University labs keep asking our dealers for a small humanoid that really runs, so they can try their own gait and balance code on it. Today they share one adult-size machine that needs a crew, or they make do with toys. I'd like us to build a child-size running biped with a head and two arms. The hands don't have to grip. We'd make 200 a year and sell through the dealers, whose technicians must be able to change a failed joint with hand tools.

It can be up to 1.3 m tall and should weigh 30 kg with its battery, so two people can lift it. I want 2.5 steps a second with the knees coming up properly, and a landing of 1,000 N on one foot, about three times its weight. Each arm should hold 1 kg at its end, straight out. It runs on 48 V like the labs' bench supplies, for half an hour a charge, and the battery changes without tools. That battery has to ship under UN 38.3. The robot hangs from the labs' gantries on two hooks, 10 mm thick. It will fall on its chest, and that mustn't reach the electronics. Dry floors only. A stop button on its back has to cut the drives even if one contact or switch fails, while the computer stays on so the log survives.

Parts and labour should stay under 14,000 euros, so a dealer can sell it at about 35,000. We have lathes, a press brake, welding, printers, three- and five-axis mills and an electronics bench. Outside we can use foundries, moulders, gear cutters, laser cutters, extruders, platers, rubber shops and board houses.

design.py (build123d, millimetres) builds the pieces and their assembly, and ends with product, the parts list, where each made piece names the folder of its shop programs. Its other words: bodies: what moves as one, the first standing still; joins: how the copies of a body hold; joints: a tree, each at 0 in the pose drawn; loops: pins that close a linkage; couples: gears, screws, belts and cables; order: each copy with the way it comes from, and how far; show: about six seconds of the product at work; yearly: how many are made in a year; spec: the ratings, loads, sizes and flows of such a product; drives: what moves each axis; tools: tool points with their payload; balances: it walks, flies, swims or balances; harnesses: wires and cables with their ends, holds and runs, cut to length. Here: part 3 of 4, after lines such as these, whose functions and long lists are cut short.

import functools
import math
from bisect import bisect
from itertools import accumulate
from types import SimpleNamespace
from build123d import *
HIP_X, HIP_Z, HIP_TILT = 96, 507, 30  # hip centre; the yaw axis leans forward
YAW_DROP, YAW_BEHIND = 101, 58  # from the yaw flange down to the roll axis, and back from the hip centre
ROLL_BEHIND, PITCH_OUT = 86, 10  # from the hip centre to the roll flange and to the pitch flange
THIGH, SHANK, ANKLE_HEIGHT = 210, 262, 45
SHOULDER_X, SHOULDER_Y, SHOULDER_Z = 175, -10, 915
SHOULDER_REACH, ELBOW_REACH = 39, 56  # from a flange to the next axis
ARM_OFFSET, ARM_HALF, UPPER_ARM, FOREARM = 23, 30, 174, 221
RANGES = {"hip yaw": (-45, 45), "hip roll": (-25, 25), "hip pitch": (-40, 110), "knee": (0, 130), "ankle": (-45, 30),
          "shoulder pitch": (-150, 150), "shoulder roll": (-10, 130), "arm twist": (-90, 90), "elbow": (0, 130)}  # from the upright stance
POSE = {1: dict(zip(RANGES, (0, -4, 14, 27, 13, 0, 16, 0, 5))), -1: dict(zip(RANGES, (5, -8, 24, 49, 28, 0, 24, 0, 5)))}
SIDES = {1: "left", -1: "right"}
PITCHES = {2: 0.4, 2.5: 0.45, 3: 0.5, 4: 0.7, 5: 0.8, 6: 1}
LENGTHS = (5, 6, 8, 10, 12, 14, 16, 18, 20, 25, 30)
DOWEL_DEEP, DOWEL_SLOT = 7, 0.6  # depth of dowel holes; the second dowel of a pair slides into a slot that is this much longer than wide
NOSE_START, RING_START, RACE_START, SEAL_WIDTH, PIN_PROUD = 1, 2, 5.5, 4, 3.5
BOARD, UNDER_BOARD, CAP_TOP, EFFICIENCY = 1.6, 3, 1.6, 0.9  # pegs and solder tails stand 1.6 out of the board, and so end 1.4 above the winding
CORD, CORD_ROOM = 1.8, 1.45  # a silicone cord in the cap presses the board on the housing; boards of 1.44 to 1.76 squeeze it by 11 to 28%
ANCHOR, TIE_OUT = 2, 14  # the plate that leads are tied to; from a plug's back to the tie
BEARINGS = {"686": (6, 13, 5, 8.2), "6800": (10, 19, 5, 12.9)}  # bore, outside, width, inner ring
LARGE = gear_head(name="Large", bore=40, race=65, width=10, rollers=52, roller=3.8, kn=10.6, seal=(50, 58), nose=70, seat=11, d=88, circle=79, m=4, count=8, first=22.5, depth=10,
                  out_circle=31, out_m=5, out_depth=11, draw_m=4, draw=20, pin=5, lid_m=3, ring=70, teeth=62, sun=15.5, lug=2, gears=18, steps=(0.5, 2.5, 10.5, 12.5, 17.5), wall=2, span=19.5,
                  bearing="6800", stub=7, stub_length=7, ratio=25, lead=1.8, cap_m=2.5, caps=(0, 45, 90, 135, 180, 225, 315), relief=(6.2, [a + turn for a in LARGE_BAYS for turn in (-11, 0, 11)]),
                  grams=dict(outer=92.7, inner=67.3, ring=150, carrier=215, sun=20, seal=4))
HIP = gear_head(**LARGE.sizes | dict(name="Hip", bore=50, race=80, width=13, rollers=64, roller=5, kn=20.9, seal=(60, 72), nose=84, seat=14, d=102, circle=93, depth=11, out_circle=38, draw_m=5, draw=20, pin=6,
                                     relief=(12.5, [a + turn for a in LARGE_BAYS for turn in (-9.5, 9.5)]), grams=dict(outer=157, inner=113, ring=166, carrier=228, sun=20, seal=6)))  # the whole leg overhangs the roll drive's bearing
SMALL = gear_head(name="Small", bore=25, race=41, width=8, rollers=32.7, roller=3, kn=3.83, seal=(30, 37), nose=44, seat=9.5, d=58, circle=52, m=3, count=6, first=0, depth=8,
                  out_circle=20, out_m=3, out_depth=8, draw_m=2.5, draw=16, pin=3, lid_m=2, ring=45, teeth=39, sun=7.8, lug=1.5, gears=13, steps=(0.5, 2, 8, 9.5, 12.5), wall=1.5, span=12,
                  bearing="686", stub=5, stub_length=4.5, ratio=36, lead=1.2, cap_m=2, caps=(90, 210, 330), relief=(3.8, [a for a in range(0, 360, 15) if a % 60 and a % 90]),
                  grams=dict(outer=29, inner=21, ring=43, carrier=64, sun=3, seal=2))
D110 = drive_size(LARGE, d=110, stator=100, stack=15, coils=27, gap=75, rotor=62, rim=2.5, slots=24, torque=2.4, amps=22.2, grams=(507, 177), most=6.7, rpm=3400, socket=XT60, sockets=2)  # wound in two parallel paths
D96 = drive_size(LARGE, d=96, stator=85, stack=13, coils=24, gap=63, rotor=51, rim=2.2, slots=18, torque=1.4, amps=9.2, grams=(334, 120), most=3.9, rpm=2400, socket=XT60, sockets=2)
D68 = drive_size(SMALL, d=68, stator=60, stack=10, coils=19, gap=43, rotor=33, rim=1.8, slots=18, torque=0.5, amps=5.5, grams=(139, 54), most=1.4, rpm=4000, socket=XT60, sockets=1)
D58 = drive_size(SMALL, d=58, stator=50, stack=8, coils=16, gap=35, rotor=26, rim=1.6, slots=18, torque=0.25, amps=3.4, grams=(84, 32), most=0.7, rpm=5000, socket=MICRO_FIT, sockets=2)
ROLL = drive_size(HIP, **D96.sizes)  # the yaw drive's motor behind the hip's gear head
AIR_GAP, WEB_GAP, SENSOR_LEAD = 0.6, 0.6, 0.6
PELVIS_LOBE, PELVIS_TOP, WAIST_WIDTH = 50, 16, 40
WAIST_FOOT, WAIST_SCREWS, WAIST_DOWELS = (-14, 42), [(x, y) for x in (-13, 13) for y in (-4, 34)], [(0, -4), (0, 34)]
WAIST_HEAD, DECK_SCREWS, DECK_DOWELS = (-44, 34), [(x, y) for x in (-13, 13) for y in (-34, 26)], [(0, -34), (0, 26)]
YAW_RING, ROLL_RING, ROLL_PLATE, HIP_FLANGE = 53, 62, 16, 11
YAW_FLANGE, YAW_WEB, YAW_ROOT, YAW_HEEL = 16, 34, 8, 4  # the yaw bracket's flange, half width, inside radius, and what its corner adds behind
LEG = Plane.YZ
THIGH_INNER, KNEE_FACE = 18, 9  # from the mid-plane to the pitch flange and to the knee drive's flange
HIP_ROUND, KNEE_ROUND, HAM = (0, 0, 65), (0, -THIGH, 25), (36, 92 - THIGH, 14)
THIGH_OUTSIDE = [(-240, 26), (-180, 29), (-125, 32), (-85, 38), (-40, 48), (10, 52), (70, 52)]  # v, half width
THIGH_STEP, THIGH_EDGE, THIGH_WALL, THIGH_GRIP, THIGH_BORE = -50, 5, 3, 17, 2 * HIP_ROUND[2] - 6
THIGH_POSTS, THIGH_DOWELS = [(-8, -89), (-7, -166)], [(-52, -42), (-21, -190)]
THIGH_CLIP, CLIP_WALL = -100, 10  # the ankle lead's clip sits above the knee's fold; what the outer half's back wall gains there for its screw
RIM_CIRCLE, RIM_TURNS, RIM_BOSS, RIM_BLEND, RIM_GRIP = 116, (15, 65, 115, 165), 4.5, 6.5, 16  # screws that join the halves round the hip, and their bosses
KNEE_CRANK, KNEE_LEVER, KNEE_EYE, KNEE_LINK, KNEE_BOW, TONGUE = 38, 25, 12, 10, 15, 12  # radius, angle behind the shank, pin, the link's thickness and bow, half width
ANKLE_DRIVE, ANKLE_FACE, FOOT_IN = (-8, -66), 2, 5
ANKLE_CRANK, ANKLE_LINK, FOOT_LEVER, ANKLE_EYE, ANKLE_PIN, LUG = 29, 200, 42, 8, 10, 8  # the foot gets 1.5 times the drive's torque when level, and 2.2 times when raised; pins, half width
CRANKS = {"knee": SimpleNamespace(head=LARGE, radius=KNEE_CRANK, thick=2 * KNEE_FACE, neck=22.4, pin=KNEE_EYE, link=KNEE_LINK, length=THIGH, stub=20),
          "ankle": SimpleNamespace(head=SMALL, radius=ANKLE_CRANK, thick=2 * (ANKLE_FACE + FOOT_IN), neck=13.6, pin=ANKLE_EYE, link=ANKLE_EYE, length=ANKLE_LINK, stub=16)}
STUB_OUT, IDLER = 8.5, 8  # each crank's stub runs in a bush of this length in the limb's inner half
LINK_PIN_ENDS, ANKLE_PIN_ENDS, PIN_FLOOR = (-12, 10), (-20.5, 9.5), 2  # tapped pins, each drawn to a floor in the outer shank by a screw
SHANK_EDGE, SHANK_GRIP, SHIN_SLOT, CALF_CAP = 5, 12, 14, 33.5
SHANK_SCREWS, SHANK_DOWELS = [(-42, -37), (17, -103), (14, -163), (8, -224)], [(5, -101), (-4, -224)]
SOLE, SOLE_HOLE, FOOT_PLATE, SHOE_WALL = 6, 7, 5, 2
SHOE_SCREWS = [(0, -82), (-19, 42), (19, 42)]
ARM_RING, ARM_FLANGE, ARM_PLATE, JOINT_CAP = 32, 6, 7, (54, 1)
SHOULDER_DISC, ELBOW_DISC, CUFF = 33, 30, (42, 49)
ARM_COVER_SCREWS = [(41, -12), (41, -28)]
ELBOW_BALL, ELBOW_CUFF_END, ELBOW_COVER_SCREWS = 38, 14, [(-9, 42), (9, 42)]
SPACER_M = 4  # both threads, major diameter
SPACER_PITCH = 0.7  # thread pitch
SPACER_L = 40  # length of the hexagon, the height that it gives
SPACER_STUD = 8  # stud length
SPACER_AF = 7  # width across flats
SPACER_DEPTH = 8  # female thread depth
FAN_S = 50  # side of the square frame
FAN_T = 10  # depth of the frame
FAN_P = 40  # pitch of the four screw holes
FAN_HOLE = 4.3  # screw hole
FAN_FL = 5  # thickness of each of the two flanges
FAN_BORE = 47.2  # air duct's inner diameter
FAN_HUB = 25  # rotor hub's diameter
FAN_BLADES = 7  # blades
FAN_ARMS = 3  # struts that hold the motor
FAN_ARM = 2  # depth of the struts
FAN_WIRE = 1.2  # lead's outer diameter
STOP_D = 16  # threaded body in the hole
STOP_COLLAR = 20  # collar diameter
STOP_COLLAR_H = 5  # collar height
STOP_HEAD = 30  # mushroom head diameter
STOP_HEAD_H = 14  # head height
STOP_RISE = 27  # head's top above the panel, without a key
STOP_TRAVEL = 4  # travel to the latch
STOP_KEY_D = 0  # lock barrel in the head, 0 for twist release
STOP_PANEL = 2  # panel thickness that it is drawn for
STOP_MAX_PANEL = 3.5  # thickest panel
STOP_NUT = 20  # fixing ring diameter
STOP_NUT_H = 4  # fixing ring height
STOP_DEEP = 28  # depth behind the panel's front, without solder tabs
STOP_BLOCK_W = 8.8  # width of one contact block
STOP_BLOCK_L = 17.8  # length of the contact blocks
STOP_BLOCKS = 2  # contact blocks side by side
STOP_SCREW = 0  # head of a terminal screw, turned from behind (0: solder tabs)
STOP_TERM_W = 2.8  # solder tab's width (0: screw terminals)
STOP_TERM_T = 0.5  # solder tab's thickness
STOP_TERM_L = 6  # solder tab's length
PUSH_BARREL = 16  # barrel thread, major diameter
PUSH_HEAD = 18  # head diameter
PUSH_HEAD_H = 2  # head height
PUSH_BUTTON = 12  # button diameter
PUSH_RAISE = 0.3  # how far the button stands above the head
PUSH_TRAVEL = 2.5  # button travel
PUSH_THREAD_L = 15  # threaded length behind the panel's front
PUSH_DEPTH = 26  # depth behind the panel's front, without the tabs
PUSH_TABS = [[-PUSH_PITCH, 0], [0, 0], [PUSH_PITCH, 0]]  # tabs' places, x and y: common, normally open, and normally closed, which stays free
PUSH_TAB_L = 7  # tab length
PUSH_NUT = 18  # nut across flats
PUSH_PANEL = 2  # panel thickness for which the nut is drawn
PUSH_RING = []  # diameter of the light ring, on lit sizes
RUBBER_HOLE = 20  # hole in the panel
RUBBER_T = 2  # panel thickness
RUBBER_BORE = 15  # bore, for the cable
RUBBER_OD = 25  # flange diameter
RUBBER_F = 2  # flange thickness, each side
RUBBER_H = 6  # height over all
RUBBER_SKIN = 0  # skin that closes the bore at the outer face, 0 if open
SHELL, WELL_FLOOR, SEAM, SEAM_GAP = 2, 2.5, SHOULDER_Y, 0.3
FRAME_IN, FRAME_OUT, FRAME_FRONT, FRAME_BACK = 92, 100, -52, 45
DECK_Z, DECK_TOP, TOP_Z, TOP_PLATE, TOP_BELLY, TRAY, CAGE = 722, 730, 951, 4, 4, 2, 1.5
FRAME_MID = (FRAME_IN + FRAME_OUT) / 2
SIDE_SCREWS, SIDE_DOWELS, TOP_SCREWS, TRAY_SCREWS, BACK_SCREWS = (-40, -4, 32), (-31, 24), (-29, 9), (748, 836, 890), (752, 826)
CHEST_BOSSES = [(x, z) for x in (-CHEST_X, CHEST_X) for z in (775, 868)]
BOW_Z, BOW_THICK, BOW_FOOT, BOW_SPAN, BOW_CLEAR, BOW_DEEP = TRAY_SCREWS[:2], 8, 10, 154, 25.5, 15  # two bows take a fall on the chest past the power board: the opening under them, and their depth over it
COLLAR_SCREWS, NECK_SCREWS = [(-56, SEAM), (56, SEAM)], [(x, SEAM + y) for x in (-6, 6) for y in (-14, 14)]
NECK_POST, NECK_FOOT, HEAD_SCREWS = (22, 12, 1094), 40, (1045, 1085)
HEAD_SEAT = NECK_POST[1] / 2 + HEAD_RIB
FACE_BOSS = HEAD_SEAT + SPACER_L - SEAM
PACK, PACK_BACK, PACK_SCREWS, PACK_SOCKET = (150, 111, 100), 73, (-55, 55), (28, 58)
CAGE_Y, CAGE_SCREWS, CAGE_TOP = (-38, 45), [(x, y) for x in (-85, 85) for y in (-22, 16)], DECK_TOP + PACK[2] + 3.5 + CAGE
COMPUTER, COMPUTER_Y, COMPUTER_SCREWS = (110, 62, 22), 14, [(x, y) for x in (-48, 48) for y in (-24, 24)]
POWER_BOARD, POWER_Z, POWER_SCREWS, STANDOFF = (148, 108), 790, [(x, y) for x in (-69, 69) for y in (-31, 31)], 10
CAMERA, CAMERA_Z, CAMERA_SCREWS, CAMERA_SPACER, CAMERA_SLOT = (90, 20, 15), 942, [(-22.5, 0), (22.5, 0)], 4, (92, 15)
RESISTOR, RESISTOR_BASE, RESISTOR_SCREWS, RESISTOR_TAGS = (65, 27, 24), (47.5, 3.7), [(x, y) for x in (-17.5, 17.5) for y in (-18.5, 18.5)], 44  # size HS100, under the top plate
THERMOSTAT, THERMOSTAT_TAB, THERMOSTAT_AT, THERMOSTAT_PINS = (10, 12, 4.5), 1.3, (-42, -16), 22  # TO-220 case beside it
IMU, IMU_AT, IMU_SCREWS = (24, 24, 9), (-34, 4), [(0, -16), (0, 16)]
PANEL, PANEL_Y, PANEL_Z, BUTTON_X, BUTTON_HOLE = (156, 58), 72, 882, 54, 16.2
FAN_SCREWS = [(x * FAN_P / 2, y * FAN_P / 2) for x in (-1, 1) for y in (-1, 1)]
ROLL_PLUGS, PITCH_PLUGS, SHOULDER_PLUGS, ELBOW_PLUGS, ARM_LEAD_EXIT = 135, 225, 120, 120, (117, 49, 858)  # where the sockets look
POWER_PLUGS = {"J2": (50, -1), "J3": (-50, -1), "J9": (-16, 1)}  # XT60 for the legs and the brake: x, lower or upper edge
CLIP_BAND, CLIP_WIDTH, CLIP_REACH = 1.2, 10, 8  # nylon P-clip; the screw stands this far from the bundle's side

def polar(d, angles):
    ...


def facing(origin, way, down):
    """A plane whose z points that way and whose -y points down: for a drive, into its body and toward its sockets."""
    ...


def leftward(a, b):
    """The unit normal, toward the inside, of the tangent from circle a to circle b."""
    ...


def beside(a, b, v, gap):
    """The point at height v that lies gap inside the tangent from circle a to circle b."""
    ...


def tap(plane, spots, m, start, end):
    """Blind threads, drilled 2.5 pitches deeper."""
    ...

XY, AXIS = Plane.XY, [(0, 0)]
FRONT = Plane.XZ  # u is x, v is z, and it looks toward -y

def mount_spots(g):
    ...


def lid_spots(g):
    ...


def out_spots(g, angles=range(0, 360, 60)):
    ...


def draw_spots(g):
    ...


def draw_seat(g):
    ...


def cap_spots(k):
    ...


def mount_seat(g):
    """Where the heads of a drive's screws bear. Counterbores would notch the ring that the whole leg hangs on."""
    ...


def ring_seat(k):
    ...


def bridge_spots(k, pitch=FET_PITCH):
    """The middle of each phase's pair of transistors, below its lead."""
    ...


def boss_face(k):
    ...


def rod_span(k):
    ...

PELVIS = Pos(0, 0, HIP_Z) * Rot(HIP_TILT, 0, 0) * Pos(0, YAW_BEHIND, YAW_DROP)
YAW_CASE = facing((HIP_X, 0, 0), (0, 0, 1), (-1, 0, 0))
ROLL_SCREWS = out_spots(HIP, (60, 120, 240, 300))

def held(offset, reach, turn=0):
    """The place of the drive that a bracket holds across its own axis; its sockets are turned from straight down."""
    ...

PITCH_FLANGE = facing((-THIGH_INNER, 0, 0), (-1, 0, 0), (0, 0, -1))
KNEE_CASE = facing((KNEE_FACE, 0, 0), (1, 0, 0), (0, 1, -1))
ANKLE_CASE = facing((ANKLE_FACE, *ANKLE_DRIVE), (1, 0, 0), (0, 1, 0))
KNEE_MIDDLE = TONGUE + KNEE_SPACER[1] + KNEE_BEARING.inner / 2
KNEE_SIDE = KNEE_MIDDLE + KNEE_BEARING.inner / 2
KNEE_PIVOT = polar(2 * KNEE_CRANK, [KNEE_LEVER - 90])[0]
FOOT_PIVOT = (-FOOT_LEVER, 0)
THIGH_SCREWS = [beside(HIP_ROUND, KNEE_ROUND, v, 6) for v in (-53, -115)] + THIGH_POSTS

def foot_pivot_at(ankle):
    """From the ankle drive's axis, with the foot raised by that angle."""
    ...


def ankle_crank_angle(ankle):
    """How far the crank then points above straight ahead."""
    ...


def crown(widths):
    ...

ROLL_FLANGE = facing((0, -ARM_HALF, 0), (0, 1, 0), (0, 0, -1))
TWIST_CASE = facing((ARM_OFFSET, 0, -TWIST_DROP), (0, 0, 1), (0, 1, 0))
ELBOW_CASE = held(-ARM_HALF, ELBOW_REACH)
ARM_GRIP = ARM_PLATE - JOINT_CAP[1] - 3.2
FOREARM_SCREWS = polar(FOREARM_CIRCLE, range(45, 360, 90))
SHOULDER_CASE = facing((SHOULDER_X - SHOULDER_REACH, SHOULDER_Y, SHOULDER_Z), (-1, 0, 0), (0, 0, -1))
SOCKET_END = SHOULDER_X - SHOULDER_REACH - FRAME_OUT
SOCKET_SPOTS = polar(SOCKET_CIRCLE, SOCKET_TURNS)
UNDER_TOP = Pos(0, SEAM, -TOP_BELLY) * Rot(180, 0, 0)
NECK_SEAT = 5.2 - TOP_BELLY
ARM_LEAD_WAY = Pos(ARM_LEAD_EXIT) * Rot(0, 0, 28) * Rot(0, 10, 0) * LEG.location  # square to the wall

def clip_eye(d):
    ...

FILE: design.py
# ---- Catalogue units
def make_spacer_standoff():
    up, down = (Align.CENTER, Align.CENTER, Align.MIN), (Align.CENTER, Align.CENTER, Align.MAX)
    with BuildPart() as standoff:
        Cylinder(0.59 * SPACER_AF, SPACER_L, align=up)
        chamfer(standoff.edges().filter_by(GeomType.CIRCLE), 0.08 * SPACER_AF)  # turned ends, which cut the hexagon's corners
        with BuildSketch():
            RegularPolygon(SPACER_AF / 2, 6, major_radius=False, rotation=30)
        extrude(amount=SPACER_L, mode=Mode.INTERSECT)
        with Locations((0, 0, SPACER_L)):
            Cylinder(SPACER_M / 2, SPACER_DEPTH, align=down, mode=Mode.SUBTRACT)  # female thread, at its major diameter
        Cylinder(SPACER_M / 2 - 0.65 * SPACER_PITCH, 1.5 * SPACER_PITCH, align=down)  # undercut
        with Locations((0, 0, -1.5 * SPACER_PITCH)):
            Cylinder(SPACER_M / 2, SPACER_STUD - 1.5 * SPACER_PITCH, align=down)  # stud
        chamfer(standoff.edges().group_by(Axis.Z)[0], 0.6 * SPACER_PITCH)
    return standoff.part


def make_fan_frame():
    with BuildPart() as frame:
        with BuildSketch(Plane.XY, Plane.XY.offset(FAN_T - FAN_FL)):
            RectangleRounded(FAN_S, FAN_S, (FAN_S - FAN_P) * 0.42)
        extrude(amount=FAN_FL)
        with Locations((0, 0, FAN_T / 2)):
            Cylinder(FAN_S / 2 - 0.2, FAN_T)
            Cylinder(FAN_BORE / 2, FAN_T, mode=Mode.SUBTRACT)
        with Locations((0, 0, FAN_ARM / 2)):
            Cylinder(FAN_HUB / 2, FAN_ARM)  # motor's base, with the circuit board inside
        reach = (FAN_BORE + 1 - FAN_HUB) / 2 + 1
        for k in range(FAN_ARMS):
            with Locations(Location((0, 0, 0), (0, 0, 360 / FAN_ARMS * k - 90)) * Location((FAN_HUB / 2 - 1 + reach / 2, 0, FAN_ARM / 2))):
                Box(reach, 2 * FAN_WIRE + 1.4, FAN_ARM)
        with Locations(*[(x, y, FAN_T / 2) for x in (-FAN_P / 2, FAN_P / 2) for y in (-FAN_P / 2, FAN_P / 2)]):
            Cylinder(FAN_HOLE / 2, FAN_T, mode=Mode.SUBTRACT)
        with Locations((0, -FAN_HUB / 2 + 1 - FAN_S / 2, FAN_WIRE / 2)):
            Box(2 * FAN_WIRE + 0.1, FAN_S, FAN_WIRE + 0.1, mode=Mode.SUBTRACT)  # the leads' channel, out through the flange
    return frame.part

def make_fan_rotor():
    low, high = FAN_ARM + 0.4, FAN_T - 0.5
    tall, tip = high - low - 0.8, FAN_BORE / 2 - 0.012 * FAN_S - 0.1
    with BuildPart() as blade:
        for r, lean in ((FAN_HUB / 2 - 0.6, 48), (tip + 2, 28)):
            c, s = math.cos(math.radians(lean)), math.sin(math.radians(lean))
            half = tall / s / 2 * 0.94
            with BuildSketch(Plane((r, 0, (low + high) / 2), (0, c, s), (1, 0, 0))):
                with BuildLine():
                    ThreePointArc((-half, 0), (0, half * 0.14 + 0.5 + FAN_S / 150), (half, 0))
                    ThreePointArc((half, 0), (0, half * 0.14), (-half, 0))
                make_face()
        loft()
        with Locations((0, 0, (low + high) / 2)):
            Cylinder(tip, high - low, mode=Mode.INTERSECT)
    with BuildPart() as rotor:
        with Locations((0, 0, (low + high) / 2)):
            Cylinder(FAN_HUB / 2, high - low)
        fillet(rotor.edges().group_by(Axis.Z)[-1], FAN_HUB * 0.04)
        for k in range(FAN_BLADES):
            add(blade.part.rotate(Axis.Z, 360 / FAN_BLADES * k))
    return rotor.part


def make_stop_body():
    with BuildPart() as body:
        Cylinder(STOP_COLLAR / 2, STOP_COLLAR_H, align=(Align.CENTER, Align.CENTER, Align.MIN))
        fillet(body.edges().group_by(Axis.Z)[-1], 1.2)
        Cylinder(STOP_D / 2, STOP_MAX_PANEL + STOP_NUT_H + 2, rotation=(180, 0, 0), align=(Align.CENTER, Align.CENTER, Align.MIN))
        with Locations((0, 0, STOP_COLLAR_H)):
            Cylinder(0.41 * STOP_D + 0.15, 2 * STOP_TRAVEL + 2, mode=Mode.SUBTRACT)  # the head's stem slides here
    return body.part


def make_stop_head():
    with BuildPart() as head:
        with Locations((0, 0, STOP_RISE - STOP_HEAD_H / 2)):
            Cylinder(STOP_HEAD / 2, STOP_HEAD_H)
        fillet(head.edges().group_by(Axis.Z)[-1], 0.5 * STOP_HEAD_H)
        fillet(head.edges().group_by(Axis.Z)[0], 1.5)
        with Locations((0, 0, STOP_COLLAR_H - 0.8)):
            Cylinder(0.41 * STOP_D, STOP_RISE - STOP_COLLAR_H - 2, align=(Align.CENTER, Align.CENTER, Align.MIN))
        if STOP_KEY_D:
            with Locations((0, 0, STOP_RISE - 1)):
                Cylinder(STOP_KEY_D / 2, 5, align=(Align.CENTER, Align.CENTER, Align.MIN))
            with Locations((0, 0, STOP_RISE + 4)):
                Box(2, 0.55 * STOP_KEY_D, 6, mode=Mode.SUBTRACT)  # keyway
        else:
            with BuildSketch(Plane.XY.offset(STOP_RISE)):  # arrows that show the way to turn
                for a in (0, 120, 240):
                    SlotArc(CenterArc((0, 0), 0.19 * STOP_HEAD, a, 60), 0.035 * STOP_HEAD)
                    with Locations(Location((0.19 * STOP_HEAD * math.cos(math.radians(a)), 0.19 * STOP_HEAD * math.sin(math.radians(a)), 0), (0, 0, a + 30))):
                        RegularPolygon(0.07 * STOP_HEAD, 3)
            extrude(amount=-0.7, mode=Mode.SUBTRACT)
    return head.part


def make_stop_nut():
    with BuildPart() as nut:
        with Locations((0, 0, -STOP_PANEL - STOP_NUT_H / 2)):
            Cylinder(STOP_NUT / 2, STOP_NUT_H)
            with PolarLocations(STOP_NUT / 2, 12):
                Cylinder(0.05 * STOP_NUT, STOP_NUT_H, mode=Mode.SUBTRACT)
            Cylinder(STOP_D / 2, STOP_NUT_H, mode=Mode.SUBTRACT)
    return nut.part


def make_stop_contacts():
    top = -STOP_MAX_PANEL - STOP_NUT_H - 2
    with BuildPart() as contacts:
        with Locations((0, 0, top - 3)):
            Box(STOP_COLLAR, STOP_COLLAR, 6)  # coupling on the body's end
        fillet(contacts.edges().filter_by(Axis.Z), 2)
        with Locations((0, 0, (top - 6 - STOP_DEEP) / 2)):
            with GridLocations(STOP_BLOCK_W, 0, STOP_BLOCKS, 1):
                Box(STOP_BLOCK_W - 0.3, STOP_BLOCK_L, STOP_DEEP + top - 6)
        if STOP_SCREW:
            with GridLocations(STOP_BLOCK_W, STOP_BLOCK_L, STOP_BLOCKS, 2):
                with Locations((0, 0, 8 - STOP_DEEP)):
                    Box(4.5, 12, 4.5, mode=Mode.SUBTRACT)  # the wire goes in at the block's end
            with GridLocations(STOP_BLOCK_W, STOP_BLOCK_L - 10, STOP_BLOCKS, 2):
                with Locations((0, 0, -STOP_DEEP)):
                    Cylinder(STOP_SCREW / 2 + 0.5, 6, mode=Mode.SUBTRACT)
                with Locations((0, 0, 2.2 - STOP_DEEP)):
                    Cylinder(STOP_SCREW / 2, 2.4)  # terminal screw, sunk
                with Locations((0, 0, 1 - STOP_DEEP)):
                    Box(STOP_SCREW, 1, 1.6, mode=Mode.SUBTRACT)
        else:
            with Locations((0, 0, -STOP_DEEP - STOP_TERM_L / 2)):
                with GridLocations(STOP_BLOCK_W, STOP_BLOCK_L - 1.6 * STOP_TERM_W, STOP_BLOCKS, 2):
                    Box(STOP_TERM_W, STOP_TERM_T, STOP_TERM_L)
    return contacts.part


def make_push_body():
    with BuildPart() as body:
        with Locations((0, 0, PUSH_HEAD_H / 2)):
            Cylinder(PUSH_HEAD / 2, PUSH_HEAD_H)
        chamfer(body.edges().sort_by(Axis.Z)[-1], 0.8)
        with Locations((0, 0, -PUSH_THREAD_L / 2)):
            Cylinder(PUSH_BARREL / 2, PUSH_THREAD_L)
        with Locations((0, 0, -PUSH_DEPTH / 2)):
            Cylinder(PUSH_BARREL / 2 - 1, PUSH_DEPTH)  # plastic switch block
        with Locations(*[(x, y, -PUSH_DEPTH - PUSH_TAB_L / 2) for x, y in PUSH_TABS]):
            Box(0.5, 2.2 if PUSH_BARREL < 14 else 2.8, PUSH_TAB_L)
        with Locations(*[Location((x, y, -PUSH_DEPTH - PUSH_TAB_L + 2), (0, 90, 0)) for x, y in PUSH_TABS]):
            Cylinder(0.6, 1, mode=Mode.SUBTRACT)
        for ring in PUSH_RING:  # light ring round the button
            with Locations((0, 0, PUSH_HEAD_H)):
                Cylinder(ring / 2, 0.5, mode=Mode.SUBTRACT)
        with Locations((0, 0, PUSH_HEAD_H - 2.6 - PUSH_TRAVEL)):
            Cylinder(PUSH_BUTTON / 2 + 0.1, 9, align=(Align.CENTER, Align.CENTER, Align.MIN), mode=Mode.SUBTRACT)
    return body.part


def make_push_button():
    with BuildPart() as button:
        with Locations((0, 0, PUSH_HEAD_H - 2.5)):
            Cylinder(PUSH_BUTTON / 2, 2.5 + PUSH_RAISE, align=(Align.CENTER, Align.CENTER, Align.MIN))
        fillet(button.edges().sort_by(Axis.Z)[-1], 0.25)
    return button.part


def make_push_nut():
    with BuildPart() as nut:
        with BuildSketch(Plane.XY.offset(-PUSH_PANEL)):
            RegularPolygon(PUSH_NUT / 2, 6, major_radius=False)
            Circle(PUSH_BARREL / 2 + 0.04, mode=Mode.SUBTRACT)
        extrude(amount=-3)
    return nut.part


def make_rubber_grommet():
    with BuildPart() as grommet:
        with Locations((0, 0, RUBBER_F / 2), (0, 0, -RUBBER_T - RUBBER_F / 2)):
            Cylinder(RUBBER_OD / 2, RUBBER_F)
        fillet(grommet.edges(), 0.4 * RUBBER_F)
        with Locations((0, 0, -RUBBER_T / 2)):
            Cylinder(RUBBER_HOLE / 2, RUBBER_T)  # the groove that the panel sits in
        with Locations((0, 0, RUBBER_F - RUBBER_SKIN)):
            Cylinder(RUBBER_BORE / 2, RUBBER_H - RUBBER_SKIN, align=(Align.CENTER, Align.CENTER, Align.MAX), mode=Mode.SUBTRACT)
        rims = grommet.edges().filter_by(GeomType.CIRCLE).filter_by(lambda e: abs(e.radius - RUBBER_BORE / 2) < 0.01).sort_by(Axis.Z)
        fillet(rims[:1] if RUBBER_SKIN else rims, 0.2 * RUBBER_F)
    return grommet.part


# ---- Cable clips: piece, bundle, and the plane under the screw, whose -y points to the bundle
def behind_thigh(x, v, toward):
    out = -Vector(0, *leftward(HAM, HIP_ROUND))
    return facing((x, *beside(HAM, HIP_ROUND, v, 0)), out, toward)


def outside_thigh(u, v):
    line = crown(THIGH_OUTSIDE)
    at = line.find_intersection_points(Axis((0, v, 0), (1, 0, 0)))[0]
    along = line.tangent_at(at)
    return facing((at.X, u, v), (along.Y, 0, -along.X), (0, 1, 0))


CLIPS = {"pelvis": ("Pelvis", 6, facing((14, PELVIS_LOBE, 9), (0, 1, 0), (1, 0, 0))),
         "hip": ("Yaw bracket", 6, facing((-YAW_RING, 35, -YAW_DROP), (-1, 0, 0), (0, 1, 0))),
         "ham": ("Outer thigh", 6, behind_thigh(25, -45, (0, 0, -1))),
         "thigh": ("Outer thigh", 6, behind_thigh(12, THIGH_CLIP, (1, 0, 0))),
         "knee": ("Outer thigh", 6, outside_thigh(-12, -191)),
         "waist": ("Waist block", 11, facing((WAIST_WIDTH / 2, 8, 716), (1, 0, 0), (0, 0, -1))),
         "armpit": ("Side plate", 4, facing((0, FRAME_BACK, ARM_LEAD_EXIT[2] + 10), (0, 1, 0), (0, 0, -1)))}


def clip_holes(piece, sides=(1,)):
    for plane in (handed(plane, side) for on, _, plane in CLIPS.values() if on == piece for side in sides):
        tap(plane, AXIS, 4, 0.5, -7)


# ---- Putting it together
PLACES, BODIES, JOINS, JOINTS, LOOPS, COUPLES, DRIVES, TOOLS, SOCKETS, HOLDS, TIES = {}, {"torso": []}, [], [], [], [], [], [], {}, {}, {}
ANCHORED = ("hip roll", "hip pitch", "ankle", "shoulder roll", "arm twist", "elbow")  # drives whose leads go straight on to cross a joint
OVER, ACROSS = Rot(180, 0, 0), LEG.location


def handed(place, side):
    """The same place on the other side of the robot, for a piece that is its own mirror image across its YZ plane."""
    plane = place if isinstance(place, Plane) else Plane(place)
    flip = lambda v: Vector(side * v.X, v.Y, v.Z)
    return Plane(flip(plane.origin), x_dir=flip(plane.x_dir) * side, z_dir=flip(plane.z_dir))


def listed(vector):
    return [round(v, 5) for v in vector]


def longest(m, grip, depth):
    """The longest stock screw that stays 1.5 pitches short of the thread's end."""
    return max(n for n in LENGTHS if n <= grip + depth - 1.5 * PITCHES[m])


def from_pose(side, axis, angle):
    """How far a drive turns to bring its axis to that angle."""
    return round(ankle_crank_angle(angle) - ankle_crank_angle(POSE[side]["ankle"]), 2) if axis == "ankle" else angle - POSE[side][axis]


class Bench:
    """One sub-assembly and its steps. Places are given for the left side; side -1 mirrors them."""

    def __init__(self, name, side=1):
        self.name, self.side, self.steps, self.groups = name, side, [], []

    def way(self, place, sign=1):
        return listed(handed(place, self.side).z_dir * sign)

    def copy(self, piece, place, body):
        PLACES.setdefault(piece, []).append(handed(place, self.side).location)
        name = f"{piece}-{len(PLACES[piece])}"
        BODIES.setdefault(body, []).append(name)
        return name

    def step(self, names, along, travel):
        """The copies come in along the z of that place; from its -z side if the travel is negative."""
        self.steps.append({"put": names, "from": self.way(along, math.copysign(1, travel)), "travel": abs(travel)} if self.steps else {"put": names})

    def put(self, piece, place, body, travel=60, along=None, join=None):
        name = self.copy(piece, place, body)
        self.step([name], along or place, travel)
        if join:
            JOINS.append([name, *join])
        return name

    def screws(self, kind, place, spots, seat, body):
        """Screws whose heads bear at z = seat of that place, and whose shanks point along its z."""
        self.step([self.copy(kind, place * Pos(u, v, seat) * OVER, body) for u, v in spots], place, -30)

    def bearing(self, size, place, fixed, turning, seat, travel, join="press"):
        rings = [self.copy(f"Bearing {size} outer ring", place, fixed), self.copy(f"Bearing {size} inner ring", place, turning)]
        self.step(rings, place, travel)
        JOINS.append([rings[0], seat, join])

    def take(self, other, along, travel):
        self.groups += [*other.groups, {"group": other.name, "steps": other.steps}]
        self.step([f"@{other.name}"], along, travel)

    def hinge(self, name, on, moves, place, sign=1, ends=None):
        joint = {"name": name, "type": "hinge", "on": on, "moves": moves, "at": listed(handed(place, self.side).origin), "axis": self.way(place, sign * self.side)}
        JOINTS.append(joint | ({"range": ends} if ends else {}))

    def drive(self, axis, k, case, out, fixed, moving, sign, output=None):
        """Builds a drive aside and screws it into its seat. It turns the axis itself, or the crank named as its output."""
        g, size, name = k.head, k.head.name, f"{SIDES[self.side]} {axis}"
        motor = D96 if k is ROLL else k  # whose holder, motor, board and cap it has
        rear = case * Pos(0, 0, k.end - motor.end)
        b, rotor = Bench(f"{name} drive", self.side), f"{name} rotor"
        housing = b.put("Roll housing" if k is ROLL else f"Housing {k.d}", case, fixed)
        holder = b.put(f"{motor.head.name} bearing holder", rear, fixed, -60, join=(housing, "glue"))  # retaining compound on rim and shoulder
        b.bearing(g.bearing, case * Pos(0, 0, g.floor), fixed, rotor, holder, -40)
        b.bearing(g.bearing, case * Pos(0, 0, g.boss - BEARINGS[g.bearing][2]), fixed, rotor, holder, 40)
        gears = [b.copy(f"{size} ring gear", case, fixed), b.copy(f"{size} planet carrier", out, moving), b.copy(f"{size} sun shaft", case, rotor)]
        b.step(gears, case, -60)
        race = [b.copy(f"{size} output bearing outer ring", case * Pos(0, 0, RACE_START), fixed), b.copy(f"{size} output bearing inner ring", out * Pos(0, 0, RACE_START), moving)]
        b.step(race, case, -30)
        cover = b.put(f"{size} front cover", case, fixed, -30)
        seat = g.seat + g.lid_m + 0.1
        b.screws(f"Cap screw M{g.lid_m}x{longest(g.lid_m, g.joint - seat, 6)}", case, lid_spots(g), seat, fixed)
        b.put(f"{size} seal", case, fixed, -20, join=(cover, "press"))
        flange = b.put(f"{size} output flange", out, moving, -30, join=(gears[1], "press"))
        b.screws(f"Cap screw M{g.draw_m}x{g.draw}", out, draw_spots(g), draw_seat(g), moving)
        stator = b.put(f"Stator {k.stator}", rear, fixed, 50, join=(housing, "glue"))
        b.put(f"Wave washer {g.bearing}", case * Pos(0, 0, g.boss + WEB_GAP / 2), rotor, 30)
        bell = b.put(f"Rotor bell {k.d}", rear, rotor, 50, join=(gears[2], "press"))
        magnets = b.put(f"Magnet rotor {k.stator}", rear, rotor, 50, join=(bell, "glue"))
        b.put("Rotor encoder magnet", case * Pos(0, 0, ring_seat(k)), rotor, 20, join=(bell, "glue"))
        rod = b.put(f"Encoder rod {(D110 if k is ROLL else k).d}", out, moving, 80, join=(flange, "glue"))  # the roll drive is as long as the pitch drive
        b.put("Output encoder magnet", out * Pos(0, 0, rod_span(k)[1]), moving, 20, join=(rod, "glue"))
        board = b.put(f"Driver board {k.d}", case * Pos(0, 0, k.end), fixed, 20, join=(stator, "solder"))
        b.put(k.boot, case * Pos(0, -k.sill, k.end + BOARD), fixed, 20, join=(board, "glue"))  # bedded in silicone sealant
        lid = Bench(f"{name} cap", self.side)
        cap = lid.put("Yaw cap" if axis == "hip yaw" else f"Rear cap {k.d}", rear, fixed)
        lid.put(f"Clamp cord {k.d}", case * Pos(0, 0, k.end + BOARD + CORD_ROOM / 2), fixed, -20, join=(cap, "glue"))  # tacked in with the same sealant
        for spot in bridge_spots(k) if k is D110 else ():
            lid.put("Gap pad", case * Pos(*spot, boss_face(k)) * OVER, fixed, 20, join=(cap, "glue"))  # tacky on one side
        b.take(lid, rear, 30)
        b.screws(f"Cap screw M{g.cap_m}x{k.socket.screw}", case * Rot(0, 180, 0), cap_spots(k)[:-2 if axis in ANCHORED else None], -k.length, fixed)
        if axis in ANCHORED and axis != "elbow":  # the elbow's goes on after its cover
            b.anchor(axis, k, case, fixed)
        self.take(b, case, 30)
        self.screws(f"Cap screw M{g.m}x{longest(g.m, g.joint - mount_seat(g), g.depth)}", case, mount_spots(g), mount_seat(g), fixed)
        self.hinge(output or name, fixed, moving, case, sign, [from_pose(self.side, axis, end) for end in RANGES[axis]])
        self.hinge(rotor, fixed, rotor, case, sign)
        COUPLES.append({"follows": rotor, "drive": output or name, "ratio": g.ratio, "between": [gears[2], gears[1]], "unit": True})
        DRIVES.append({"joint": output or name, "by": [stator, magnets], "rated": k.rated, "peak": k.peak, "speed": k.speed, "brake": False})
        for way in (1, -1):
            SOCKETS[name, way] = {"board": board, "ref": f"J{k.sockets}" if way == self.side else "J1", "out": listed(-handed(case, self.side).y_dir), "keyed": "label"}
        return housing

    def anchor(self, axis, k, case, body):
        """Screws the anchor to the cap, and notes where each lead is tied to it."""
        anchor = self.put(f"Lead anchor {k.d}", case * Pos(0, 0, k.length), body, 10)
        self.screws(f"Cap screw M{k.head.cap_m}x{k.socket.screw + ANCHOR}", case * Rot(0, 180, 0), cap_spots(k)[-2:], -k.length - ANCHOR, body)
        for way in (1, -1):
            tie = Plane(handed(case, self.side).location * Pos(k.plugs[-(way == self.side)], -k.tie, k.length - k.socket.bundle / 2 - 0.7))
            TIES[f"{SIDES[self.side]} {axis}", way] = {"tie": anchor, "at": listed(tie.origin), "along": listed(tie.y_dir)}

    def clip(self, name, frame, body):
        _, d, plane = CLIPS[name]
        place = frame * plane.location
        eye = handed(place * Pos(0, *clip_eye(d)), self.side)
        HOLDS[self.side, name] = {"by": self.put(f"Cable clip {d}", place, body, 10), "at": listed(eye.origin), "along": listed(eye.x_dir)}
        self.screws("Button screw M4x8", place * OVER, AXIS, -2 * CLIP_BAND, body)

    def bolt(self, g, out, grip, body, spots=None):
        self.screws(f"Cap screw M{g.out_m}x{longest(g.out_m, grip, g.out_depth)}", out, spots or out_spots(g), -grip, body)


def crank_and_link(side, name, out, link, crank_body, link_body):
    """A crank with its stub, and its link pinned in the fork, built aside. The limb's walls keep that pin in."""
    b, title, c = Bench(f"{SIDES[side]} {name} linkage", side), name.capitalize(), CRANKS[name]
    rod = b.put(f"{title} link", link, link_body)
    for v in (0, -c.length):
        b.put(f"Bush {c.pin}x{c.link}", link * ACROSS * Pos(0, v, -c.link / 2), link_body, 20, join=(rod, "press"))
    crank = b.put(f"{title} crank", out, crank_body, 60, along=out * Rot(-90, 0, 0))
    b.put(f"Pin {c.pin}x{c.thick}", link * ACROSS * Pos(0, 0, -c.thick / 2), crank_body, 30, join=(crank, "press"))
    b.put(f"Pin {c.pin}x{c.stub}", out * Pos(0, 0, -c.thick - STUB_OUT), crank_body, -30, join=(crank, "press"))
    b.hinge(link_body, crank_body, link_body, link * ACROSS)
    return b


def fit_leg(main, side):
    hand, q = SIDES[side], POSE[side]
    yaw, roll, thigh, shank, foot, knee_crank, knee_link, ankle_crank, ankle_link = [f"{hand} {n}" for n in ("yaw link", "roll link", "thigh", "shank", "foot", "knee crank", "knee link", "ankle crank", "ankle link")]
    at_yaw = PELVIS * Pos(HIP_X, 0, 0) * Rot(0, 0, q["hip yaw"])
    roll_case = at_yaw * held(ROLL_BEHIND - YAW_BEHIND, YAW_DROP, ROLL_PLUGS).location
    hip = at_yaw * Pos(0, -YAW_BEHIND, -YAW_DROP) * Rot(0, -q["hip roll"], 0)
    at_roll = hip * facing((0, ROLL_BEHIND, 0), (0, 1, 0), (1, 0, 0)).location
    at_thigh = hip * Rot(-HIP_TILT - q["hip pitch"], 0, 0) * Pos(PITCH_OUT + THIGH_INNER, 0, 0)
    at_shank = at_thigh * Pos(0, 0, -THIGH) * Rot(q["knee"], 0, 0)
    at_foot = at_shank * Pos(-FOOT_IN, 0, -SHANK) * Rot(-q["ankle"], 0, 0)
    knee_out = at_thigh * Rot(q["knee"] + KNEE_LEVER, 0, 0) * facing((KNEE_FACE, 0, 0), (1, 0, 0), (0, 0, -1)).location
    at_knee_link = at_thigh * Rot(q["knee"], 0, 0) * Pos(0, *KNEE_PIVOT) * Rot(-q["knee"], 0, 0)
    crank_pin = Vector(polar(2 * ANKLE_CRANK, [180 - ankle_crank_angle(q["ankle"])])[0])
    down_link = foot_pivot_at(q["ankle"]) - crank_pin
    ankle_out = at_shank * facing(ANKLE_CASE.origin, (1, 0, 0), (0, crank_pin.X, crank_pin.Y)).location
    at_ankle_link = at_shank * Pos(-FOOT_IN, *ANKLE_DRIVE) * Pos(0, crank_pin.X, crank_pin.Y) * Rot(math.degrees(math.asin(down_link.X / ANKLE_LINK)), 0, 0)
    title = hand.capitalize()

    main.side = side
    main.drive("hip yaw", D96, PELVIS * YAW_CASE.location, at_yaw, "torso", yaw, 1)
    main.put("Yaw bracket", at_yaw, yaw, -40)
    main.bolt(LARGE, at_yaw, YAW_FLANGE, yaw)
    main.drive("hip roll", ROLL, roll_case, at_roll, yaw, roll, -1)
    main.clip("pelvis", PELVIS, "torso")
    main.clip("hip", at_yaw, yaw)
    main.put("Roll link", at_roll, roll, -40)
    main.bolt(HIP, at_roll, HIP_FLANGE, roll, ROLL_SCREWS)
    main.drive("hip pitch", D110, at_roll * held(-PITCH_OUT, ROLL_BEHIND, PITCH_PLUGS).location, at_thigh * PITCH_FLANGE.location, roll, thigh, 1)
    main.steps[-2] = {"put": main.steps[-2]["put"], "path": [main.way(at_thigh * ACROSS, -23), main.way(at_roll, -160)]}

    knee = at_thigh * ACROSS * Pos(0, -THIGH, 0)
    half = Bench(f"{hand} inner thigh", side)
    inner = half.put(f"{title} inner thigh", at_thigh, thigh)
    half.put(f"Bush {KNEE_EYE}x{IDLER}", at_thigh * ACROSS * Pos(0, 0, -THIGH_INNER), thigh, 30, join=(inner, "press"))
    for u, v in THIGH_DOWELS:
        half.put("Pin 4x12", at_thigh * ACROSS * Pos(u, v, -6), thigh, 20, join=(inner, "press"))
    main.take(half, at_thigh * ACROSS, 60)
    main.bolt(LARGE, at_thigh * PITCH_FLANGE.location, 3, thigh)
    half = Bench(f"{hand} outer thigh", side)
    outer = half.put(f"{title} outer thigh", at_thigh, thigh)
    half.drive("knee", D110, at_thigh * KNEE_CASE.location, knee_out, thigh, knee_crank, 1, knee_crank)
    half.take(crank_and_link(side, "knee", knee_out, at_knee_link, knee_crank, knee_link), knee_out, -40)
    half.bolt(LARGE, knee_out, CRANKS["knee"].thick - LARGE.out_m - 0.2, knee_crank)
    for name in ("ham", "thigh", "knee"):
        half.clip(name, at_thigh, thigh)
    main.take(half, knee_out, 60)
    main.screws("Cap screw M4x25", at_thigh * ACROSS * OVER, [(u, -v) for u, v in THIGH_SCREWS], -THIGH_GRIP, thigh)
    for turn in RIM_TURNS:  # each head steps in behind the knee drive's rim
        seat = at_thigh * ACROSS * Rot(0, 0, turn) * Pos(RIM_CIRCLE / 2, 0, RIM_GRIP)
        main.steps.append({"put": [main.copy("Cap screw M4x25", seat, thigh)], "path": [main.way(seat, 42), main.way(seat * ACROSS), main.way(seat, 65)]})

    shoe = Bench(f"{hand} foot", side)
    plate = shoe.put("Foot", at_foot, foot)
    for turn in (0, 180):
        shoe.put("Ankle bush", at_foot * Rot(0, 0, turn) * ACROSS * Pos(0, 0, LUG), foot, 40, join=(plate, "press"))
    shoe.put("Shoe", at_foot, foot, 70)
    shoe.screws("Tapping screw 2.9x9.5", at_foot, SHOE_SCREWS, SOLE + 3 - ANKLE_HEIGHT, foot)
    shoe.put("Sole", at_foot * Pos(0, 0, -ANKLE_HEIGHT), foot, -20, join=(plate, "glue"))
    low = Bench(f"{hand} shank", side)
    cheek = low.put(f"{title} outer shank", at_shank, shank)
    low.drive("ankle", D68, at_shank * ANKLE_CASE.location, ankle_out, shank, ankle_crank, -1, ankle_crank)
    low.take(crank_and_link(side, "ankle", ankle_out, at_ankle_link, ankle_crank, ankle_link), ankle_out, -40)
    low.bolt(SMALL, ankle_out, CRANKS["ankle"].thick - SMALL.out_m - 0.2, ankle_crank)
    for u, v in SHANK_DOWELS:
        low.put("Pin 4x12", at_shank * ACROSS * Pos(u, v, -6), shank, -20, join=(cheek, "press"))
    half, calf = Bench(f"{hand} inner shank", side), at_shank * ACROSS * Pos(*ANKLE_DRIVE)
    lid = half.put(f"{title} inner shank", at_shank, shank)
    half.put(f"Bush {ANKLE_EYE}x{IDLER}", calf * Pos(0, 0, ANKLE_FACE - CRANKS["ankle"].thick - 1 - IDLER), shank, 30, join=(lid, "press"))
    half.put("Joint cap", calf * OVER * Pos(0, 0, CALF_CAP), shank, 20, join=(lid, "glue"))  # on tape
    low.take(half, calf, -40)
    low.screws("Cap screw M4x20", at_shank * ACROSS, SHANK_SCREWS, -SHANK_GRIP, shank)
    low.take(shoe, at_shank, -60)
    low.put("Tapped pin 10x30", at_shank * ACROSS * Pos(0, -SHANK, ANKLE_PIN_ENDS[0]), shank, -60)
    low.screws("Button screw M6x10", at_shank * ACROSS * Pos(0, -SHANK) * OVER, AXIS, -ANKLE_PIN_ENDS[1] - PIN_FLOOR, shank)
    low.put("Shoulder screw", at_foot * ACROSS * Pos(*FOOT_PIVOT) * OVER * Pos(0, 0, LUG), foot, 50)
    low.put("Lock nut M6", at_foot * ACROSS * Pos(*FOOT_PIVOT, LUG), foot, 40)
    main.take(low, at_thigh, -90)  # the tongue has 1 mm to spare on each side; the bearings follow from outside, and their bond sets where the pin draws them
    for way, fork in ((knee, outer), (knee * OVER, inner)):
        main.put("Knee spacer", way * Pos(0, 0, TONGUE), shank, 30)
        main.bearing("GE12", way * Pos(0, 0, KNEE_MIDDLE), thigh, shank, fork, 30, "glue")
    main.put("Knee pin", knee, shank, 70)
    main.put("Knee cap", knee * OVER * Pos(0, 0, KNEE_SIDE), shank, 20)
    main.screws("Button screw M6x12", knee, AXIS, -KNEE_SIDE - 2.5, shank)
    main.put("Tapped pin 12x22", at_shank * ACROSS * Pos(*KNEE_PIVOT, LINK_PIN_ENDS[0]), shank, -60)
    main.screws("Button screw M6x10", at_shank * ACROSS * Pos(*KNEE_PIVOT) * OVER, AXIS, -TONGUE, shank)
    main.hinge(f"{hand} knee", thigh, shank, knee, 1, [end - q["knee"] for end in RANGES["knee"]])
    main.hinge(f"{hand} ankle", shank, foot, at_foot * ACROSS, -1, [end - q["ankle"] for end in RANGES["ankle"]])
    for pair, pivot in (([knee_link, shank], at_shank * ACROSS * Pos(*KNEE_PIVOT)), ([ankle_link, foot], at_foot * ACROSS * Pos(*FOOT_PIVOT))):
        LOOPS.append({"between": pair, "at": listed(handed(pivot, side).origin), "axis": main.way(pivot)})
    return SimpleNamespace(yaw=at_yaw, hip=hip, thigh=at_thigh, shank=at_shank)


def shoulder_flange(side):
    """The pitch drive's flange: z points inward and y backward."""
    return Pos(SHOULDER_CASE.origin) * Rot(-POSE[side]["shoulder pitch"], 0, 0) * facing((0, 0, 0), (-1, 0, 0), (0, -1, 0)).location


def fit_arm(main, side):
    hand, q = SIDES[side], POSE[side]
    shoulder, upper, elbow, forearm = [f"{hand} {n}" for n in ("shoulder link", "upper arm", "elbow link", "forearm")]
    at_shoulder = shoulder_flange(side)
    at_upper = Pos(SHOULDER_X, SHOULDER_Y, SHOULDER_Z) * Rot(-q["shoulder pitch"], 0, 0) * Rot(0, -q["shoulder roll"], 0)
    at_elbow = at_upper * Pos(TWIST_CASE.origin) * Rot(0, 0, q["arm twist"] - 90)
    at_forearm = at_elbow * Pos(0, 0, -ELBOW_REACH) * Rot(0, -q["elbow"], 0)
    roll_out, elbow_out, title = at_upper * ROLL_FLANGE.location, at_forearm * ROLL_FLANGE.location, hand.capitalize()

    main.side = side
    main.put("Shoulder bracket", at_shoulder, shoulder, -30)
    main.bolt(SMALL, at_shoulder, ARM_FLANGE, shoulder)
    main.drive("shoulder roll", D58, at_shoulder * held(-ARM_HALF, SHOULDER_REACH, SHOULDER_PLUGS).location, roll_out, shoulder, upper, -1)
    arm = Bench(f"{hand} arm", side)
    bone = arm.put(f"{title} upper arm", at_upper, upper)
    housing = arm.drive("arm twist", D58, at_upper * TWIST_CASE.location, at_elbow, upper, elbow, 1)
    guard = at_upper * facing(TWIST_CASE.origin, (0, 0, 1), (-1, 0, 0)).location
    arm.put("Arm guard", guard, upper, -30, at_upper * ACROSS, join=(housing, "glue"))  # on tape
    arm.put("Elbow bracket", at_elbow, elbow, -30)
    arm.bolt(SMALL, at_elbow, ARM_FLANGE, elbow)
    arm.drive("elbow", D58, at_elbow * ELBOW_CASE.location * Rot(0, 0, ELBOW_PLUGS), elbow_out, elbow, forearm, -1)
    arm.put(f"{title} elbow cover", at_elbow * ELBOW_CASE.location, elbow, 70)
    arm.screws("Tapping screw 2.9x16", at_elbow * ELBOW_CASE.location, ELBOW_COVER_SCREWS, RING_START, elbow)
    arm.anchor("elbow", D58, at_elbow * ELBOW_CASE.location * Rot(0, 0, ELBOW_PLUGS), elbow)
    hand_end = Bench(f"{hand} forearm", side)
    yoke = hand_end.put("Forearm yoke", at_forearm, forearm)
    rod = hand_end.put("Forearm", at_forearm, forearm, -30)
    hand_end.screws("Cap screw M3x14", at_forearm * OVER, FOREARM_SCREWS, CUFF[0], forearm)
    ball = hand_end.put("Ball", at_forearm * Pos(0, 0, -FOREARM), forearm, -50, join=(rod, "glue"))
    arm.take(hand_end, elbow_out, -70)
    arm.bolt(SMALL, elbow_out, ARM_GRIP, forearm)
    arm.put("Joint cap", elbow_out * Pos(0, 0, -ARM_PLATE), forearm, -20, join=(yoke, "glue"))  # on tape, and peeled off to reach the screws
    main.take(arm, roll_out, -80)
    main.bolt(SMALL, roll_out, ARM_GRIP, upper)
    main.put("Joint cap", roll_out * Pos(0, 0, -ARM_PLATE), upper, -20, join=(bone, "glue"))  # on tape
    main.put(f"{title} arm cover", at_upper, upper, 50, at_upper * ACROSS)
    main.screws("Tapping screw 2.9x9.5", at_upper * FRONT.location * OVER, [(u, -v) for u, v in ARM_COVER_SCREWS], -ARM_HALF - 3, upper)
    TOOLS.append({"on": ball, "at": listed(handed(at_forearm * Pos(0, 0, -FOREARM), side).origin), "payload_kg": 1})
    return SimpleNamespace(shoulder=at_shoulder, upper=at_upper)


HERE, FORWARD, BACKWARD = Location(), FRONT.location, FRONT.location * Rot(0, 180, 0)
AT_POWER_BOARD = FORWARD * Pos(0, POWER_Z, TRAY + STANDOFF - FRAME_FRONT)
AT_RESISTOR = Pos(0, 0, TOP_Z) * UNDER_TOP

def fit_frame(main):
    main.side = 1
    deck, under = Bench("deck"), Pos(*IMU_AT, DECK_Z)
    plate = deck.put("Deck", HERE, "torso")
    for side in SIDES:
        for y in SIDE_DOWELS:
            deck.put("Pin 4x12", handed(ACROSS * Pos(y, (DECK_Z + DECK_TOP) / 2, FRAME_IN - 6), side), "torso", 20, join=(plate, "press"))
    deck.put("Inertial unit", under * OVER, "torso", 20)
    deck.screws("Cap screw M3x8", under, IMU_SCREWS, -2, "torso")
    main.take(deck, HERE, 40)
    main.screws("Button screw M6x16", OVER, [(x, -y) for x, y in DECK_SCREWS], 4 - DECK_TOP, "torso")
    cage = Bench("cage")
    hat = cage.put("Battery cage", HERE, "torso")
    cage.put("Pack pad", Pos(0, 0, CAGE_TOP - CAGE) * OVER, "torso", 20, join=(hat, "glue"))  # self-adhesive
    cage.put("Computer", Pos(0, COMPUTER_Y, CAGE_TOP), "torso", 30)
    cage.screws("Button screw M3x6", Pos(0, COMPUTER_Y), COMPUTER_SCREWS, CAGE_TOP - CAGE, "torso")
    main.take(cage, HERE, 40)
    main.screws("Button screw M4x8", OVER, [(x, -y) for x, y in CAGE_SCREWS], -DECK_TOP - CAGE, "torso")
    for side, hand in SIDES.items():
        wall, case = Bench(f"{hand} side", side), SHOULDER_CASE.location
        wall.put("Shoulder socket", case, "torso")
        wall.drive("shoulder pitch", D58, case, shoulder_flange(side), "torso", f"{hand} shoulder link", 1)
        wall.put("Side plate", Pos(FRAME_MID, 0, 0), "torso", 50, case)
        wall.screws("Cap screw M3x14", case * OVER, SOCKET_SPOTS, FRAME_IN - FRAME_OUT - SOCKET_END, "torso")
        wall.clip("armpit", Pos(FRAME_MID, 0, 0), "torso")
        main.side = side
        main.take(wall, ACROSS, 80)
        main.screws("Button screw M4x16", ACROSS * OVER, [(y, -(DECK_Z + DECK_TOP) / 2) for y in SIDE_SCREWS], -FRAME_OUT, "torso")
    main.side = 1
    tray, face = Bench("tray"), FORWARD * Pos(0, 0, -FRAME_FRONT)
    tray.put("Tray", face, "torso")
    tray.step([tray.copy("Standoff", face * Pos(x, POWER_Z + z, TRAY), "torso") for x, z in POWER_SCREWS], face, 20)
    tray.screws("Button screw M3x6", face * Pos(0, POWER_Z), POWER_SCREWS, 0, "torso")
    tray.put("Power board", AT_POWER_BOARD, "torso", 20)
    tray.screws("Button screw M3x6", AT_POWER_BOARD * OVER, POWER_SCREWS, -BOARD, "torso")
    tray.step([tray.copy("Camera spacer", face * Pos(x, CAMERA_Z + z, TRAY), "torso") for x, z in CAMERA_SCREWS], face, 20)
    tray.put("Depth camera", face * Pos(0, CAMERA_Z, TRAY + CAMERA_SPACER), "torso", 20)
    tray.screws("Cap screw M3x10", face * Pos(0, CAMERA_Z), CAMERA_SCREWS, 0, "torso")
    main.take(tray, face, 60)
    main.screws("Button screw M4x10", face * Rot(0, 180, 0), [(x, TRAY_SCREWS[-1]) for x in (-FRAME_MID, FRAME_MID)], -TRAY, "torso")
    for z, name in zip(BOW_Z, ("lower guard", "upper guard")):
        guard, foot = Bench(name), face * Pos(0, z, TRAY)
        bow = guard.put("Guard bow", foot * Rot(90, 0, 0), "torso")
        guard.put("Buffer", foot * Pos(0, 0, BOW_CLEAR + BOW_DEEP), "torso", 20, join=(bow, "glue"))  # self-adhesive
        main.take(guard, face, 60)
        main.screws("Cap screw M4x20", foot * OVER, [(-FRAME_MID, 0), (FRAME_MID, 0)], -BOW_FOOT, "torso")


def inserts(bench, shell, spots, root):
    for u, v in spots:
        bench.put("Insert M4", FORWARD * Pos(u, v, root) * OVER, "torso", 60, join=(shell, "press"))  # a knurled insert, melted in


def fit_shells(main):
    main.side = 1
    top, face = Bench("head"), Bench("face")
    top.put("Top plate", Pos(0, 0, TOP_Z), "torso")
    top.put("Neck post", HERE, "torso", 20)
    top.screws("Cap screw M5x12", HERE, NECK_SCREWS, TOP_Z + NECK_SEAT, "torso")
    top.put("Thermostat", AT_RESISTOR * Pos(*THERMOSTAT_AT), "torso", 20)
    top.screws("Cap screw M3x8", AT_RESISTOR * Pos(*THERMOSTAT_AT) * OVER, AXIS, -THERMOSTAT_TAB, "torso")
    top.put("Brake resistor", AT_RESISTOR, "torso", 20)  # on heat paste, as is its thermostat
    top.screws("Cap screw M4x10", AT_RESISTOR * OVER, RESISTOR_SCREWS, -RESISTOR_BASE[1], "torso")
    top.put("Collar", HERE, "torso", 180)
    top.screws("Tapping screw 2.9x16", HERE, COLLAR_SCREWS, TOP_Z - TOP_BELLY, "torso")
    inserts(face, face.put("Face", HERE, "torso"), [(0, z) for z in HEAD_SCREWS], FACE_BOSS)
    face.step([face.copy("Face standoff", FORWARD * Pos(0, z, FACE_BOSS) * OVER, "torso") for z in HEAD_SCREWS], FORWARD, -70)
    for way in (FORWARD, BACKWARD):
        top.put("Head rib", Pos(0, SEAM, 0) * way * Pos(0, 0, NECK_POST[1] / 2), "torso", 20)
    top.take(face, FORWARD, 100)
    top.put("Skull", HERE, "torso", 100, BACKWARD)
    top.screws("Cap screw M4x25", FORWARD, [(0, z) for z in HEAD_SCREWS], -SEAM - HEAD_SEAT - WELL_FLOOR, "torso")
    main.take(top, HERE, 60)
    main.screws("Button screw M4x10", OVER, [(x, -y) for x in (-FRAME_MID, FRAME_MID) for y in TOP_SCREWS], -TOP_Z - TOP_PLATE, "torso")
    chest, back = Bench("chest"), Bench("back")
    inserts(chest, chest.put("Chest", HERE, "torso"), CHEST_BOSSES, TRAY - FRAME_FRONT)
    main.take(chest, FORWARD, 120)
    main.screws("Button screw M4x8", FORWARD, CHEST_BOSSES, -FRAME_FRONT, "torso")
    shell = back.put("Back shell", HERE, "torso")
    outside = BACKWARD * Pos(0, PANEL_Z, PANEL_Y)
    back.step([back.copy(f"Fan {part}", outside * Pos(0, 0, -SHELL) * OVER, "torso") for part in ("frame", "rotor")], outside, -90)  # the rotor spins in its frame
    back.screws("Button screw M4x20", outside * OVER, FAN_SCREWS, 0, "torso")
    back.step([back.copy("Lock nut M4", outside * Pos(x, y, -SHELL - FAN_T) * OVER, "torso") for x, y in FAN_SCREWS], outside, -30)
    for piece, x, travel in (("Stop button", BUTTON_X, STOP_TRAVEL), ("Power button", -BUTTON_X, PUSH_TRAVEL)):
        unit = [back.copy(piece, outside * Pos(x, 0), "torso"), back.copy(f"{piece} head", outside * Pos(x, 0), piece.lower())]
        back.step(unit, outside, 50)
        JOINTS.append({"name": piece.lower(), "type": "slide", "on": "torso", "moves": piece.lower(), "at": listed((outside * Pos(x, 0)).position), "axis": back.way(outside, -1), "range": [0, travel]})
        back.put(f"{piece} nut", outside * Pos(x, 0), "torso", -90)
    back.put("Stop contacts", outside * Pos(BUTTON_X, 0), "torso", -40)
    for side in SIDES:
        back.put("Grommet", handed(ARM_LEAD_WAY, side), "torso", 20, join=(shell, "snap"))
    main.take(back, BACKWARD, 130)
    main.screws("Button screw M4x10", FORWARD, [(x, z) for x in (-FRAME_MID, FRAME_MID) for z in BACK_SCREWS], -FRAME_BACK - WELL_FLOOR, "torso")
    main.put("Battery", HERE, "torso", 160, BACKWARD)
    main.screws("Thumb screw", FORWARD, [(x, (DECK_Z + DECK_TOP) / 2) for x in PACK_SCREWS], -PACK_BACK, "torso")


def fit_waist(main):
    waist = Bench("waist block")
    main.put("Pelvis", PELVIS, "torso")
    block = waist.put("Waist block", HERE, "torso")
    for x, y in WAIST_DOWELS:
        waist.put("Pin 6x14", PELVIS * Pos(x, y, PELVIS_TOP - DOWEL_DEEP), "torso", -20, join=(block, "press"))
    for x, y in DECK_DOWELS:
        waist.put("Pin 6x14", Pos(x, y, DECK_Z - DOWEL_DEEP), "torso", 20, join=(block, "press"))
    main.take(waist, PELVIS, 30)
    main.screws("Cap screw M6x20", PELVIS, WAIST_SCREWS, RING_START + 6, "torso")
    main.clip("waist", HERE, "torso")


ROBOT = Bench("robot")
fit_waist(ROBOT)
LEGS = {side: fit_leg(ROBOT, side) for side in SIDES}
fit_frame(ROBOT)
ARMS = {side: fit_arm(ROBOT, side) for side in SIDES}
fit_shells(ROBOT)


# ---- Wiring but for the leads at hips, knees and armpits
# Battery: 48 V, 40 A without end and 90 A for seconds, by an XT90 lead to the power board and its slow 50 A bolt-down fuse.
# Drive rail: 48 V through two 100 V transistor switches in series, each held on by its own contact of the stop button; the second closes after a precharge that ends by itself in 0.1 s.
#   A short, or 150 A, latches them off; the computer reads behind each and can drop the first. Their body diodes let braking current back into the pack even when they are off.
# Legs: XT60 plugs (30 A, 60 A for a push-off) and 3 mm2 a pole, behind a slow 30 A bolt-down fuse; a push-off of 0.15 s is a sixth of what melts it. Arms: Micro-Fit plugs behind 5 A.
#   The computer holds a leg to 24 A rms and 60 A, an arm to 4 A, and the whole robot to 36 A rms and 90 A, less as the pack runs down.
# Brake: above 57 V, when the pack takes no charge, a chopper that feeds on the rail itself puts up to 38 A (2.2 kW) into a 1.5 ohm resistor under the top plate, by a 30 A fuse and an XT60.
#   The rail is dropped if the resistor is on for 0.3 s or its circuit is open, and by a thermostat at 70 C; the computer reads its duty, and slows the robot before that.
# Logic rail: 12 V, 2.2 A, from the board's converter, on with the power button; it runs on down to 18 V, behind a diode and a reservoir. 2.5 A fuse for the computer, 1 A for stop circuit,
#   inertial unit and fan. The camera takes 5 V from the computer's USB.
# Each limb is one chain of leads with 48 V and CAN, from drive to drive. A drive's board carries its bridge and angle sensors; motor and thermistor are soldered to it. There are no holding brakes.
# Drives wake up limp until the computer enables them; each knows its joint's angle from its output encoder.
# The two CAN wires of each lead are twisted together inside its braid
LIMBS = {"J2": "LL", "J3": "RL", "J4": "LA", "J5": "RA"}  # by the power board's socket
PACK_AMPS, LEG_AMPS, ARM_AMPS, BRAKE_AMPS = 36, 24, 4, 8  # rms; the brake's is the resistor's 100 W
COMPUTER_PINS = ["SENSE_A", "SENSE_BRAKE", "IMU_RX", *(f"CANL_{limb}" for limb in LIMBS.values()), "GND", "SENSE_B", "HALT", "IMU_TX", *(f"CANH_{limb}" for limb in LIMBS.values()), "+12V"]
PANEL_PINS, IMU_PINS = ["STOP_A", "STOP_B", "ON", "GND", "+12V_COOL", "+12V_COOL", "GND", "+12V_AUX"], ["+12V_AUX", "IMU_RX", "IMU_TX", "GND"]
BRAKE_PINS, THERMOSTAT_NETS = ["DUMP", "+48V_BRAKE"], ["+12V_AUX", "+12V_COOL"]
COLOURS = {"GND": "black", "+48V": "red", "+12V": "orange", "CANL": "green", "CANH": "yellow", "IMU": "white", "SENSE": "grey", "STOP": "blue", "HALT": "blue", "ON": "violet", "DUMP": "brown"}
LEG_WIRE, LEG_CORES, FINE_WIRE = "1.5 mm2 PTFE flex", 2, "AWG26 silicone"  # a leg's pole is two cores in one solder cup, which bear the joints' bends better than one
CAN_MORE = 23  # a leg lead's CAN pair leaves it at the last hold, and is this much longer from there
HARNESSES = []


def bus_pins(limb=""):
    """The nets of a power socket and of its CAN socket."""
    tag = limb and "_" + limb
    return ["GND", "+48V" + tag], ["CANL" + tag, "CANH" + tag]


def arm_pins(limb=""):
    (minus, plus), (low, high) = bus_pins(limb)
    return [minus, minus, low, plus, plus, high]


def small_socket(ref):
    """The reference of the signal socket beside that XT60."""
    return ref + "0"


def coloured(wire, net):
    return f"{wire} {COLOURS[net.split('_')[0]]}"


def wire(first, second, start, end, kind, amps):
    return [first if first == second else f"{first}>{second}", start, end, coloured(kind, first), round(amps, 2)]


def pin_to_pin(first, second, supply, amps, ends=("a", "b")):
    """A wire from each pin of one end to the same pin of the other; parallel supply wires share the current."""
    return [wire(a, b, *(f"{end}.{n}" for end in ends), *((supply, amps / first.count("GND")) if a[0] in "+G" else (FINE_WIRE, 0.1))) for n, (a, b) in enumerate(zip(first, second), 1)]


def on_power_board(ref):
    return {"board": "Power board-1", "ref": ref, "keyed": "label"} | ({"out": [0, 0, POWER_PLUGS[ref][1]]} if ref in POWER_PLUGS else {})
